**Hand-over note: small end cutting pliers**

I visited a distributor that supplies electronics benches and craft shops. They need a small pair of end cutting pliers, with the edges across the nose, to nip wire ends close to a surface. Users hold the work in one hand and cut all day with the other, so the pliers must open again by themselves.

What they asked for:

- **Volume:** 100,000 a year.
- **Wire:** soft copper up to 1.2 mm and medium hard steel up to 0.5 mm. The steel needs 280 N at the edges, test margin included. The hand should press with no more than 100 N for this, at the widest part of the handles.
- **Cut:** the stub left on a flat surface is at most 1 mm long.
- **Edges:** at least 12 mm long, opening at least 6 mm. Held shut against a light, they show no gap over 0.05 mm.
- **Head:** no more than 18 mm thick, to get between components.
- **Strength:** a firm squeeze of 250 N on wire that won't part leaves no lasting bend, wherever the wire lies along the edge. A full squeeze of 400 N breaks nothing.
- **Size:** at most 150 mm long, for their tool roll, and 85 mm across the open handles, for small hands.
- **Mass:** at most 125 g.
- **Handling:** the handles must not dig into the palm, and the hand must not slide toward the edges.
- **Surroundings:** dry, indoors. Not for live work.
- **Tests:** by the methods of ISO 5744.

On our side, as a hand-tool forge with a moulding shop, there are two limits. The hardening line gives a part one quench only. We also have no fitters to match edges in pairs, so any two pieces off the line must work together.

# The design

**What the wire and the hand ask for**

The steel wire sets the cutting force. Soft copper of 1.2 mm has a section of 1.13 mm², and at about 250 N/mm² it needs much the same 280 N. With 100 N at the hand, I need a lever ratio of at least 2.8.

A compound linkage would give more, but it adds pivots, and each one adds play at the edges. Two plain levers on one pivot are enough. I put the edges 21.3 mm ahead of the pivot and the widest part of the handles 76 mm behind it, which gives 76 / 21.3 = 3.6.

A shorter jaw would raise the ratio further. But the joint plate has a radius of 10.3 mm, and the inner bevel takes 3 mm of the reach. With the edge at 15 mm, less than 2 mm would be left for a throat to take the offcut.

The levers swing 18 degrees, so the edges open 2 × 21.3 × sin 9° = 6.7 mm.

The worst load is a full squeeze on wire that doesn't part. Then 400 N at the widest part of the handles becomes about 1,430 N at the edges, and the pivot carries the sum, 1,830 N.

**A long edge on a thin joint**

The edge must be 12 mm long, and a jaw as thin as a sensible joint can't give that. Making the joint as thick as the jaw would add 7.3 mm to a disc of 333 mm², or 19 g, and break the mass limit. So the joint stays 8 mm thick, and each jaw flares by 21 degrees on both faces toward the nose. There it is about 15.3 mm thick, and about 14 mm of edge remains between the chamfered rims.

For the crossing I weigh a box joint against a half lap. In a box joint one lever passes through a slot in the other, so the two need different forgings, and one has to be closed around its partner. In a half lap each lever is cut to 4 mm at the joint. Both come from one forging, one of them turned over, and only the pivot holes differ. I take the half lap.

Round shoulders bound the lap, 0.25 mm clear of the other lever's plate. The jaw's root is the most stressed place in the tool, so the shoulders rise from the lap in a 1 mm radius. The other plate's rim has a 1 mm chamfer where these radii pass. The tip of each jaw's shoulder also runs into a small cove in the other plate, and that is the open stop. The meeting edges are the closing stop.

The levers are 42CrMo4. A jaw of 15 mm and a handle bar under 6 mm in one piece call for drop forging, and 200,000 levers a year carry the dies. Flares, bar and barbs are forged to size with 6 degrees of draft. The head's outline, lap, holes and spring seat are cut while the steel is soft.

With one quench I can't harden the edge a second time. The whole lever is hardened in oil and tempered to 56 HRC, then drawn back to 45 HRC behind the edge, where toughness counts for more.

**Edges that meet without a fitter**

Two knife edges would need matching by hand. I give each edge a flat land of 0.15 mm instead, so that the pair may be slightly out and still meet. After hardening, the lap and bore are ground in one holding, and the rivet seat, bevels and land are ground from those. My worst-case estimate is 0.035 mm from the bevels, 0.024 from the pivot, 0.016 from the rivet's tail and 0.019 from rocking, together 0.09 mm of the 0.15.

The long inner bevel lies at 48 degrees to the plane where the edges meet, and the short outer one at 75. The steep outer bevel keeps the edge close to the work: the nose stands only 0.5 mm ahead of it.

A plain rivet would clamp the joint when its tail is set. Mine has a shoulder. The 7.47 mm shank stands on the lower lever's lap face and is 0.02 mm longer than the web it passes through, so the upper lever stays free however hard the tail is set. The 5.5 mm tail is spun into a countersink, level with the face. Shear in the tail is 1,830 / 23.8 = 77 N/mm², which soft C10C bears. Wire at the end of the edge also pulls and bends the rivet; that has to be worked out before release, and a stronger rivet steel chosen if this one yields. The rivet is cold headed, then ground where it sets the play.

**Opening by itself**

Leaf springs on the handles would need fastenings of their own. A coil spring between the necks needs only a drilled seat in each. It is 4.6 mm across, of 0.5 mm wire, and works between 15 and about 10 mm. Free, it is 18.7 mm long. Even with all eight coils counted as active, it still pushes with about 4 N at the open stop, which keeps it in its seats. We buy or coil it with closed ends, blackened and oiled.

**Handles for a bare palm**

Steel handles of full size are out: 13 × 12 × 80 mm weighs 98 g each. A dipped coat on a thin bar is light, but 1 mm of it leaves a handle of about 8 mm that digs in at 400 N. I put a moulded grip, about 12 mm thick, on a slim tang.

The tang is about 6 mm thick at its root and 5 mm at its tip. With the full 400 N on its very end, the worst section sees 400 × 66 / 38 = 690 N/mm², against a yield of about 1,300 at 45 HRC.

Each grip has a hard polypropylene core, which carries the force into the tang, and a soft elastomer skin, 1.6 mm thick, over the back and tip. The skin is a second shot and fuses to the core. A guard rises 6 mm above the saddle behind it and stops the hand. The tang tapers between two arcs, so the grip can be swung on. It is 0.04 mm a side tight, and two small barbs catch in windows near the tip. The price is a curved core bar in the mould, which has to be swung out of each grip.

**Putting it together**

The lap faces are oiled and the levers crossed. The rivet goes in from above and its tail is spun from below. The grips are warmed and pressed on until the barbs catch. Last, the spring is squeezed short and let go into its seats.

**Against the brief**

- **Hand force, steel wire:** met. 280 / 3.6 is 78 N; spring and pivot friction add about 3 N each, so about 84 N. Copper of 1.2 mm comes out alike, to be tested.
- **Stub:** met, 0.5 to 0.65 mm.
- **Edges:** met, about 14 mm long and opening 6.6 mm at the inner side of the land.
- **Light gap:** to be tested; I estimate 0.04 mm at worst.
- **Head:** met, about 15.3 mm thick.
- **250 N without lasting bend:** to be tested. With the wire at the end of the edge, I estimate a peak of 1,100 N/mm² at the jaw's root, below yield.
- **400 N without breaking:** to be tested. With the wire at the end of the edge, the root passes yield locally: the elastic peak is 1,100 × 400 / 250 = 1,760 N/mm², above the steel's strength of about 1,450. Whether it cracks must be calculated with yielding included, and the root's radius or section enlarged if it does.
- **Length:** met, 125 mm open and about 129 mm shut.
- **Width over the open handles:** met, 73 mm.
- **Mass:** met, 110 g.
- **Opens by itself:** met when new. At the open stop the spring turns a lever with 4 N × 15.3 mm = 61 Nmm; half the tool's weight, even at the handle's end, gives 56. Each tool is tried after assembly. The spring's life isn't shown: shut, its wire sees about 840 N/mm² if all eight coils are active and about 1,100 if the closed ends leave six, before curvature is counted. Fatigue is still to be calculated, with more coils and a longer free length if it falls short.
- **Palm and guard:** to be tested with users.
- **ISO 5744:** to be tested.
- **No matching of pairs:** to be tested, together with the light gap; the tolerances are set for it.
- **One quench:** met, but drawing back to 45 HRC is no routine step on our line and has to be arranged. A lever left hard throughout would be brittle under prying or blows.

Two trade-offs remain. At 56 HRC the edge will dull sooner on steel wire than a harder one. The bare steel relies on its oil, as plating would flake at the edges; that suits dry rooms only.

design.py (build123d, millimetres) builds the pieces and their assembly, and ends with product, the parts list, where each made piece names the folder of its shop programs. Its other words: bodies: what moves as one, the first standing still; joins: how the copies of a body hold; joints: a tree, each at 0 in the pose drawn; stops: copies that meet at the end of a range; springs: their two ends; order: each copy with the way it comes from, and how far; show: about six seconds of the product at work; stands: false if it is held, hung or bolted down; set: formed after fitting; yearly: how many are made in a year; spec: the ratings, loads, sizes and flows of such a product; turn: leaves its place by turning; tolerances: datums, sizes and fits that matter, by piece.

FILE: design.py
"""Miniature end cutting pliers with a return spring and two-shot grips that are pushed on."""

from functools import cache
from itertools import accumulate
from math import cos, radians, sin, tan

from build123d import *


# A lever is drawn shut: pivot at the origin, edge toward -x, handle on the +y side, lap face at z = 0.
SWING = 18
CUT_N, HAND_N = 280, 400  # at the edges for 0.5 mm steel wire; a hand's full squeeze

# Joint
JOINT_T = 8
PLATE_R = 10.3
SHOULDER_GAP = 0.25
NECK_TIP_AT, JAW_TIP_AT = 64, 197  # the shoulders end blunt at these angles
STOP_AT, STOP_ARC = 104, 55  # open stop: a cove in the plate for the tip of the other jaw's shoulder
CORNER_R = 1.6  # inside corners take a cutter of 3
ROOT_R, TIP_R = 1, 0.2  # the shoulders rise from the lap in a radius, which runs on round their tips
RELIEF_OVER = 3  # the plate's rim is chamfered where the other lever's roots pass, and so many degrees further

# Jaw
REACH = 21.3
LAND = 0.15  # the edges meet on this
EDGE_IN, EDGE_OUT = Vector(LAND - REACH, 0), Vector(-REACH, 0)
INNER_BEVEL, INNER_BEVEL_L = 48, 4.5
OUTER_BEVEL, OUTER_BEVEL_L = 75, 1.4
THROAT_R = 3.2
NOSE_R = 15
HORN, HORN_R = (-17.1, -14.3), 0.8
FLANK_AT = 263
CREASE_X, CREASE_R, FLARE = -11.7, 5, 21
RIM_CHAMFER = 0.7

# Neck
NECK_AT = 10  # where the inner side leaves the plate; the outer side leaves it 0.6 high, from the stop
NECK_END_X, NECK_END_Y = 23.5, (2.9, 11.7)
HEEL_TOP, HEEL_FOOT = (15.6, NECK_END_Y[1]), (13.9, 10.2)  # inside the guard the neck widens over the spring's seat
RAMP_X, RAMP, RAMP_R = 19.2, 45, 1.5

# Tang: it tapers between two arcs, so that the grip can be swung on about TANG_CENTRE
TANG_T, TANG_TAPER, TANG_EDGE_R, FORGE_DRAFT = 6, 0.35, 1, 6
TANG_ROOT = [(17, 11.5), (17, 2.5), (24, 3.1)]
TANG_INNER, TANG_OUTER = [(31, 4.2), (66, 13.4), (102, 10.7)], [(102, 14.4), (66, 19), (30, 11.5)]
TANG_CENTRE, TANG_BEND_R, TANG_END_R = (72, -93), 12, 1.5
BARB_AT, BARB_D, BARB_H, BARB_RAMP = (99, 13.3), 3, 0.4, 10  # a barb on each flat catches in a window of the core

# Pivot: a shouldered rivet, fast in the lower lever; the upper lever turns on its shank
HEAD_D = 10
HEAD_DEPTH, BORE_D, BORE_CHAMFER = 1.3, 7.5, 0.2
RECESS_FLOOR, HEAD_SEAT_R = JOINT_T / 2 - HEAD_DEPTH, (HEAD_D + BORE_D) / 4
TAIL_D, TAIL_SINK_D = 5.5, 8.5
PLAY, END_PLAY, HEAD_GAP, RIVET_FILLET = 0.03, 0.02, 0.2, 0.2

# Spring and its seats, which are in line at half swing; the spring is drawn without its slight bow
SPRING_X, SPRING_D = 15.3, 4.6
WIRE_D = 0.5
SPRING_L, SPRING_FREE, COILS = 15, 18.7, 8
SEAT_D, SEAT_DEPTH, DRILL_POINT = 5, 3, 118

# Grip: its outline as x, y and the width of the rounded side; the ledge parts the hard core from the soft skin
GRIP_T, GRIP_TAPER, MOULD_DRAFT = 13, 0.4, 1.5
SKIN_T = 1.6
GRIP = [(19.5, 4.5, 2), (24, 4.5, 2.2), (31, 4.6, 2.4), (41, 6.3, 2.5), (51, 8.8, 2.5), (61, 10.8, 2.5), (73, 11.7, 2.5),
        (86, 10.6, 2.5), (96, 8.4, 2.5), (102, 7.6, 2.3), (105.4, 8.2, 2), (106.7, 10.5, 2.1), (106.6, 13.2, 2.2),
        (105.4, 15.5, 2.4), (102, 17.7, 2.8), (97, 20.2, 3.2), (90, 22.6, 3.5), (76, 24.5, 3.7), (61, 23.2, 3.8), (46, 19.7, 3.9),
        (36, 17, 4), (29, 16, 3.9), (22, 17.4, 3.5), (16, 20.4, 2.6), (12.3, 22.3, 1.8), (9.7, 21.6, 1.7),
        (8.9, 19, 1.7), (10.9, 14.6, 1.8), (13.5, 10, 1.8), (15.7, 6.5, 1.6), (17.3, 4.9, 1.6)]
SIDE = [(0, 0), (0.25, 0.015), (0.5, 0.08), (0.7, 0.2), (0.85, 0.4), (0.95, 0.68), (1, 1)]  # shares of height and of that width
LEDGE = [(13.2, 24), (13.4, 21), (16, 17.8), (21, 14.4), (29, 12.5), (36, 13.3), (46, 16.1), (61, 19.7), (76, 21.2),
         (86, 19.9), (93, 15.9), (97, 10.5), (97.3, 5)]
SLOTS_AT, SLOT, SLOT_PITCH = (19, 13.4), (10, 2), 4  # two slots core out the guard and key the skin
MOUTH = [(8, 9.2), (8, 0), (35, 0), (35, 8), (24, 11.9), (16, 11.9)]  # it stands off the neck, and is open on the inner side
MOUTH_GAP, RAMP_GAP, GRIP_PRESS, WINDOW_D = 0.15, 0.5, 0.04, 2.6


def polar(radius, angle):
    return Vector(radius * cos(radians(angle)), radius * sin(radians(angle)))


def nearest(shapes, point):
    return shapes.sort_by_distance(point)[0]


def jaw_height(x):
    return JOINT_T / 2 + (CREASE_X - x) * tan(radians(FLARE))


@cache
def head_outline():
    """Jaw, joint plate and neck, seen along the pivot."""
    with BuildSketch() as head:
        with BuildLine():
            land = Line(EDGE_IN, EDGE_OUT)
            outer = PolarLine(land @ 1, OUTER_BEVEL_L, 180 + OUTER_BEVEL)
            RadiusArc(outer @ 1, HORN, -NOSE_R)
            back = CenterArc((0, 0), PLATE_R, FLANK_AT, 360 + NECK_AT - FLANK_AT)
            TangentArc(back @ 0, HORN, tangent=-(back % 0))
            front = CenterArc((0, 0), PLATE_R, STOP_AT, JAW_TIP_AT - STOP_AT)
            cove = JernArc(front @ 0, -(front % 0), CORNER_R, STOP_ARC)
            Polyline(back @ 1, *[(NECK_END_X, y) for y in NECK_END_Y], HEEL_TOP, HEEL_FOOT, cove @ 1)
            inner = PolarLine(land @ 0, INNER_BEVEL_L, -INNER_BEVEL)
            TangentArc(inner @ 1, front @ 1, tangent=inner % 1)
        make_face()
        for corner, radius in [(front @ 1, THROAT_R), (back @ 1, CORNER_R), (HORN, HORN_R),
                               (HEEL_TOP, CORNER_R), (HEEL_FOOT, THROAT_R)]:
            fillet(nearest(head.vertices(), corner), radius)
    return head.face()


def head_profile(stock=0):
    """The head seen from its side: flared jaw, level joint, ramp down to the tang."""
    front, top, run = -2 * REACH, JOINT_T / 2 + stock, 1 / tan(radians(RAMP))
    upper = [(front, jaw_height(front) + stock), (CREASE_X, top), (RAMP_X - stock * run, top)]
    with BuildSketch(Plane.XZ) as side:
        Polygon(*[(x, -z) for x, z in upper], (RAMP_X + JOINT_T / 2 * run, 0), *upper[::-1], align=None)
        fillet(side.vertices().group_by(Axis.X)[1], CREASE_R)
        fillet(side.vertices().group_by(Axis.X)[-2], RAMP_R)
    return side.sketch


@cache
def lap_outline():
    """What is cut to half thickness; a shoulder stays on the jaw and one on the neck."""
    far, tip_at = 2 * PLATE_R, -STOP_AT - SWING
    with BuildSketch() as lap:
        Polygon((0, 0), polar(far, NECK_TIP_AT), (-far, far), polar(PLATE_R + THROAT_R, JAW_TIP_AT), align=None)
        Polygon((0, 0), polar(far, tip_at), (far, -far), (NECK_END_X, NECK_END_Y[0]), polar(PLATE_R, NECK_AT), align=None)
        with Locations(polar(PLATE_R + CORNER_R, tip_at)):
            Circle(CORNER_R, mode=Mode.SUBTRACT)
        Circle(PLATE_R + SHOULDER_GAP)
        fillet(lap.vertices().sort_by_distance((0, 0))[:4], TIP_R)
    return lap.face()


def lap_room():
    with BuildPart() as room:
        extrude(lap_outline(), JOINT_T, dir=(0, 0, -1))
        fillet(room.edges().group_by(Axis.Z)[-1], ROOT_R)
    return room.part


def shoulder_tracks():
    """Where the other lever's shoulders pass the rim: its jaw's, out of the cove, and its neck's."""
    radius = PLATE_R + SHOULDER_GAP
    with BuildLine():
        jaw = CenterArc((0, 0), radius, STOP_AT, 360 - JAW_TIP_AT + RELIEF_OVER - STOP_AT)
        cove = JernArc(jaw @ 0, -(jaw % 0), CORNER_R - SHOULDER_GAP, 90)
        neck = CenterArc((0, 0), radius, -NECK_TIP_AT - SWING - RELIEF_OVER, NECK_TIP_AT - NECK_AT + SWING + 2 * RELIEF_OVER)
    return [[cove.edge().reversed(), jaw.edge()], [neck.edge()]]


def root_reliefs():
    """What the chamfers take off the lap's rim."""
    with BuildPart() as relief:
        with BuildSketch():
            for track in shoulder_tracks():
                SlotArc(Wire(track), 2 * (ROOT_R + SHOULDER_GAP))
        extrude(amount=ROOT_R + SHOULDER_GAP / 2, taper=45)
    return relief.part


def drafted(outline, height):
    """The upper half of a forged shape."""
    with BuildPart() as half:
        extrude(outline, height, dir=(0, 0, 1))
        draft(half.faces().filter_by(Axis.Z, reverse=True), Plane.XY, FORGE_DRAFT)
    return half.part


def tang_height(x):
    return TANG_T / 2 - (x - RAMP_X) * tan(radians(TANG_TAPER))


def tang_profile(under=0):
    upper = [(x, tang_height(x) - under) for x in (0, TANG_INNER[-1][0] + 1)]
    with BuildSketch(Plane.XZ) as side:
        Polygon(*[(x, -z) for x, z in upper], *upper[::-1], align=None)
    return side.sketch


@cache
def tang(under=0):
    """under: so far below its surface."""
    with BuildSketch() as outline:
        with BuildLine():
            Polyline(TANG_OUTER[-1], *TANG_ROOT, TANG_INNER[0])
            ThreePointArc(*TANG_INNER)
            Line(TANG_INNER[-1], TANG_OUTER[0])
            ThreePointArc(*TANG_OUTER)
        make_face()
        for corners, radius in [([TANG_ROOT[-1], TANG_INNER[0], TANG_OUTER[-1]], TANG_BEND_R),
                                ([*TANG_ROOT[:2], TANG_INNER[-1], TANG_OUTER[0]], TANG_END_R)]:
            fillet([nearest(outline.vertices(), corner) for corner in corners], radius)
        if under:
            offset(amount=-under)
    with BuildPart() as bar:
        add(drafted(outline.face(), TANG_T))
        extrude(tang_profile(under), 2 * NOSE_R, both=True, mode=Mode.INTERSECT)
        fillet(bar.faces().sort_by(Axis.Z)[-1].edges(), TANG_EDGE_R - under)
        mirror(about=Plane.XY)
    return bar.part


def barbs():
    """Steep toward the head, ramped toward the tip."""
    x, y = BARB_AT
    crest = Plane((x - BARB_D / 3, y, tang_height(x) + BARB_H), z_dir=Vector(0, 0, 1).rotate(Axis.Y, BARB_RAMP))
    with BuildPart() as studs:
        with BuildSketch():
            with Locations(BARB_AT):
                Circle(BARB_D / 2)
        extrude(amount=TANG_T, taper=FORGE_DRAFT)
        split(bisect_by=crest, keep=Keep.BOTTOM)
        mirror(about=Plane.XY)
    return studs.part


def nose():
    return nearest(head_outline().edges(), (-2 * REACH, -NOSE_R))


def rim_chamfers():
    """What the chamfers take off the two rims of the nose."""
    with BuildPart() as wedge:
        with BuildSketch():
            with Locations(nose().arc_center):
                Circle(NOSE_R)
            split(bisect_by=Plane.YZ.offset(CREASE_X - CREASE_R / 2), keep=Keep.BOTTOM)
        extrude(amount=JOINT_T, both=True)
        extrude(head_profile(), 2 * NOSE_R, both=True, mode=Mode.INTERSECT)
        sharp = wedge.part
        chamfer(wedge.edges().filter_by(GeomType.ELLIPSE), RIM_CHAMFER)
    return sharp - wedge.part


@cache
def lever_body():
    with BuildPart() as lever:
        extrude(head_outline(), JOINT_T, both=True)
        extrude(head_profile(), 2 * NOSE_R, both=True, mode=Mode.INTERSECT)
        add(rim_chamfers(), mode=Mode.SUBTRACT)
        add(tang())
        add(barbs())
    return lever.part


def seat_axis():
    """From the rim of the seat's floor outward."""
    tilt = SWING / 4
    floor = Vector(SPRING_X - SEAT_DEPTH / 2 * tan(radians(tilt)), SPRING_L / 2).rotate(Axis.Z, -SWING / 2)
    return Axis(floor, polar(1, -90 - tilt))


@cache
def lever_blank():
    """All that the two levers have in common."""
    seat, r = seat_axis(), SEAT_D / 2
    with BuildPart() as lever:
        add(lever_body())
        for room in lap_room(), root_reliefs():
            add(room, mode=Mode.SUBTRACT)
        with BuildSketch(Plane(seat.position, x_dir=seat.direction)):
            Polygon((-r / tan(radians(DRILL_POINT / 2)), 0), (2 * SEAT_DEPTH, 0), (2 * SEAT_DEPTH, r), (0, r), align=None)
        revolve(axis=seat, mode=Mode.SUBTRACT)
    return lever.part


def make_upper_lever():
    with BuildPart() as lever:
        add(lever_blank())
        with Locations((0, 0, JOINT_T / 2)):
            CounterBoreHole(BORE_D / 2, HEAD_D / 2, HEAD_DEPTH)
        chamfer(nearest(lever.edges(), (0, 0, RECESS_FLOOR)), BORE_CHAMFER)
    return lever.part


def make_lower_lever():
    with BuildPart() as lever:
        add(lever_blank())
        with Locations((0, 0, JOINT_T / 2)):
            CounterSinkHole(TAIL_D / 2, TAIL_SINK_D / 2, counter_sink_angle=90)
        chamfer(nearest(lever.edges(), (0, 0, 0)), BORE_CHAMFER)
    return lever.part


def rivet_section(tail, stock=0):
    """Half section with the shoulder at z = 0; tail: its corners below the shoulder; stock: left for grinding."""
    head, shank, top = (HEAD_D - HEAD_GAP) / 2, (BORE_D - PLAY) / 2 + stock, JOINT_T / 2
    under = RECESS_FLOOR + END_PLAY - stock
    with BuildSketch() as section:
        Polygon(*tail, (shank, -stock), (shank, under), (head, under), (head, top), (0, top), align=None)
        corners = (tail[-1], (shank, under), (head, under))
        fillet([nearest(section.vertices(), corner) for corner in corners], RIVET_FILLET)
    return Plane.XZ * section.face()


def make_rivet():
    """As set: the tail fills the countersink."""
    tail, sink, bottom = TAIL_D / 2, TAIL_SINK_D / 2, -JOINT_T / 2
    with BuildPart() as rivet:
        revolve(rivet_section([(0, bottom), (sink, bottom), (tail, bottom + sink - tail), (tail, 0)]), Axis.Z)
    return rivet.part


def make_spring():
    with BuildPart() as spring:
        with BuildSketch():
            Circle(SPRING_D / 2)
            Circle(SPRING_D / 2 - WIRE_D, mode=Mode.SUBTRACT)
        extrude(amount=SPRING_L)
    return spring.part


@cache
def grip(under=0):
    """Flat flanks and rounded sides, drafted both ways from z = 0; under: so far below the surface."""
    outline = [Vector(x, y) for x, y, _ in GRIP]
    steps = [0, *accumulate((b - a).length for a, b in zip(outline, outline[1:] + outline[:1]))]
    waist = Edge.make_spline(outline, periodic=True, parameters=steps)
    inward = [waist.tangent_at(point).rotate(Axis.Z, 90) for point in outline]
    half, levels = GRIP_T / 2 - under, []
    for rise, tuck in SIDE:
        lean = rise * (1 - tuck) * half * tan(radians(MOULD_DRAFT))
        plan = [p + way * (under + lean + tuck * max(r - under, 0.3)) for p, way, (_, _, r) in zip(outline, inward, GRIP)]
        points = [(p.X, p.Y, rise * (half - p.X * tan(radians(GRIP_TAPER)))) for p in plan]
        levels.append(Face(Wire([Edge.make_spline(points, periodic=True, parameters=steps)])))
    with BuildPart() as body:
        loft(levels)
        mirror(about=Plane.XY)
    return body.part


def guard_slots(length=GRIP_T):
    with BuildPart() as slots:
        with BuildSketch(Plane(SLOTS_AT, x_dir=(1, 0, 0), z_dir=(0, 1, 0))):
            with GridLocations(0, SLOT_PITCH, 1, 2):
                SlotOverall(*SLOT)
        extrude(amount=length, taper=-MOULD_DRAFT)
    return slots.part


@cache
def recess():
    """What the first shot leaves free for the skin: all beyond the ledge, but for a ridge and a tongue."""
    x, y, _ = grip().bounding_box().max + Vector(5, 5)
    lean = GRIP_T * tan(radians(MOULD_DRAFT))
    with BuildPart() as room:
        with BuildSketch():
            with BuildLine():
                ledge = Spline(*LEDGE)
                Polyline(ledge @ 1, (x, LEDGE[-1][1]), (x, y), (LEDGE[0][0], y), ledge @ 0)
            make_face()
        extrude(amount=GRIP_T, dir=(-lean, -lean, GRIP_T))
        mirror(about=Plane.XY)
        add(grip(SKIN_T), mode=Mode.SUBTRACT)
    return room.part


@cache
def socket():
    """The room in the grip: tight on the tang, seated on its tip, and clear of the neck."""
    with BuildPart() as room:
        with BuildSketch():
            Polygon(*MOUTH, align=None)
        extrude(amount=JOINT_T, both=True)
        side = Pos(X=RAMP_GAP) * head_profile(MOUTH_GAP) + tang_profile(GRIP_PRESS)
        extrude(side, 2 * NOSE_R, both=True, mode=Mode.INTERSECT)
        add(tang(GRIP_PRESS))
    return room.part


def windows():
    """Left in the core's tongue by the two pins that steady the mould's core bar; the skin fills them."""
    with BuildPart() as pins:
        with BuildSketch():
            with Locations(BARB_AT):
                Circle(WINDOW_D / 2)
        extrude(amount=GRIP_T, taper=-MOULD_DRAFT)
        mirror(about=Plane.XY)
        add(socket(), mode=Mode.SUBTRACT)
    return pins.part


def make_grip_core():
    with BuildPart() as core:
        add(grip())
        for room in windows(), socket(), guard_slots(), recess():
            add(room, mode=Mode.SUBTRACT)
    return core.part


def make_grip_skin():
    with BuildPart() as skin:
        for room in recess(), guard_slots(), windows():
            add(room)
        add(grip(), mode=Mode.INTERSECT)
    return skin.part


MIDDLE = round(lever_body().bounding_box().max.Z, 2)
UPPER = Pos(Z=MIDDLE) * Rot(Z=SWING / 2)
LOWER = Pos(Z=MIDDLE) * Rot(X=180) * Rot(Z=SWING / 2)
SPRING_ENDS = [(SPRING_X, side * SPRING_L / 2, MIDDLE) for side in (-1, 1)]
GRIP_TURNS = [{"at": (place * Pos(TANG_CENTRE)).position, "axis": [0, 0, way], "angle": 55} for place, way in ((LOWER, 1), (UPPER, -1))]
EDGE_FACES = [{"at": [round(point.X, 3), round(point.Y, 3), 1], "place": 0.01}
              for point in ((EDGE_IN + EDGE_OUT) / 2, EDGE_OUT + polar(1, 180 + OUTER_BEVEL), EDGE_IN + polar(1, -INNER_BEVEL))]

if __name__ == "__main__":
    core, skin = make_grip_core(), make_grip_skin()
    assembly = Compound(children=[
        LOWER * make_lower_lever(),  # Lower lever-1
        UPPER * make_upper_lever(),  # Upper lever-1
        Pos(Z=MIDDLE) * make_rivet(),  # Rivet-1
        Location(SPRING_ENDS[0], (-90, 0, 0)) * make_spring(),  # Spring-1
        LOWER * core,  # Grip core-1
        UPPER * core,  # Grip core-2
        LOWER * skin,  # Grip skin-1
        UPPER * skin,  # Grip skin-2
    ])

product = {
    "name": "End cutting pliers, 125 mm",
    "yearly": 100000,
    "pieces": {
        # A lever is cut soft and hardened all over; then its lap, bore and edge are ground, and its head is polished and oiled
        "Lower lever": {"folder": "lower_lever", "material": "alloy steel 42CrMo4", "finish": "steel"},
        "Upper lever": {"folder": "upper_lever", "material": "alloy steel 42CrMo4", "finish": "steel"},
        "Rivet": {"folder": "rivet", "material": "cold-heading steel C10C", "finish": "steel", "set": True},
        "Spring": {"folder": "spring", "material": "spring steel", "finish": "blackened steel"},
        "Grip core": {"folder": "grip_core", "material": "PP", "finish": "#7d7b78 plastic"},
        "Grip skin": {"folder": "grip_skin", "material": "TPE", "finish": "#1659b0 plastic"},
    },
    "bodies": {"lower": ["Lower lever-1", "Rivet-1", "Grip core-1", "Grip skin-1"],
               "upper": ["Upper lever-1", "Grip core-2", "Grip skin-2"]},
    "joins": [["Rivet-1", "Lower lever-1", "stake"],
              ["Grip core-1", "Lower lever-1", "snap"], ["Grip skin-1", "Grip core-1", "overmould"],
              ["Grip core-2", "Upper lever-1", "snap"], ["Grip skin-2", "Grip core-2", "overmould"]],
    "joints": [{"name": "squeeze", "type": "hinge", "on": "lower", "moves": "upper", "at": [0, 0, MIDDLE], "axis": [0, 0, -1],
                "range": [0, SWING]}],
    # Open, each jaw's shoulder lies in the other lever's cove; shut, the edges meet.
    "stops": [{"joint": "squeeze", "at": at, "between": ["Upper lever-1", "Lower lever-1"]} for at in (0, SWING)],
    "springs": [{"copy": "Spring-1", "from": ["lower", SPRING_ENDS[0]], "to": ["upper", SPRING_ENDS[1]]}],
    "order": [{"put": ["Lower lever-1"]},
              {"put": ["Upper lever-1"], "from": [0, 0, 1], "travel": 20},
              {"put": ["Rivet-1"], "from": [0, 0, 1], "travel": 15},
              {"group": "lower grip", "steps": [{"put": ["Grip core-1"]}, {"put": ["Grip skin-1"], "from": [0, -1, 0], "travel": 30}]},
              {"put": ["@lower grip"], "turn": GRIP_TURNS[0], "from": [1, 0, 0], "travel": 20},
              {"group": "upper grip", "steps": [{"put": ["Grip core-2"]}, {"put": ["Grip skin-2"], "from": [0, 1, 0], "travel": 30}]},
              {"put": ["@upper grip"], "turn": GRIP_TURNS[1], "from": [1, 0, 0], "travel": 20},
              # The spring is squeezed short, passes between the necks and is let go into its seats
              {"put": ["Spring-1"], "from": [0, 0, 1], "travel": 15}],
    "show": [{"move": {"squeeze": SWING}, "seconds": 1.8}, {"move": {"squeeze": 0}, "seconds": 1.2}] * 2,
    "stands": False,  # it works in the hand
    "tolerances": {  # as ground from lap and bore, these keep the joint free and the lands of the two edges on each other
        "Lower lever": {"datums": [[0, PLATE_R - 2, 0], [TAIL_D / 2, 0, 1]],
                        "features": [{"at": [TAIL_D / 2, 0, 1], "size": "H7"}, *EDGE_FACES]},
        "Upper lever": {"datums": [[0, PLATE_R - 2, 0], [BORE_D / 2, 0, 1]],
                        "features": [{"at": [BORE_D / 2, 0, 1], "size": "H6"}, {"at": [HEAD_SEAT_R, 0, RECESS_FLOOR], "place": 0.01}, *EDGE_FACES]},
        "Rivet": {"datums": [[(TAIL_D + BORE_D) / 4, 0, 0], [(BORE_D - PLAY) / 2, 0, 1]],
                  "features": [{"at": [(BORE_D - PLAY) / 2, 0, 1], "size": "h6"},
                               {"at": [HEAD_SEAT_R, 0, RECESS_FLOOR + END_PLAY], "place": 0.005}]}},
    "spec": {"size": [125, 73, None], "grams": 110,
             "work": [{"drive": "squeeze", "by": "hand", "out": "squeeze", "travel": SWING, "newtons": CUT_N * REACH}],
             "loads": [{"joint": "squeeze", "newtons": HAND_N}]},
}
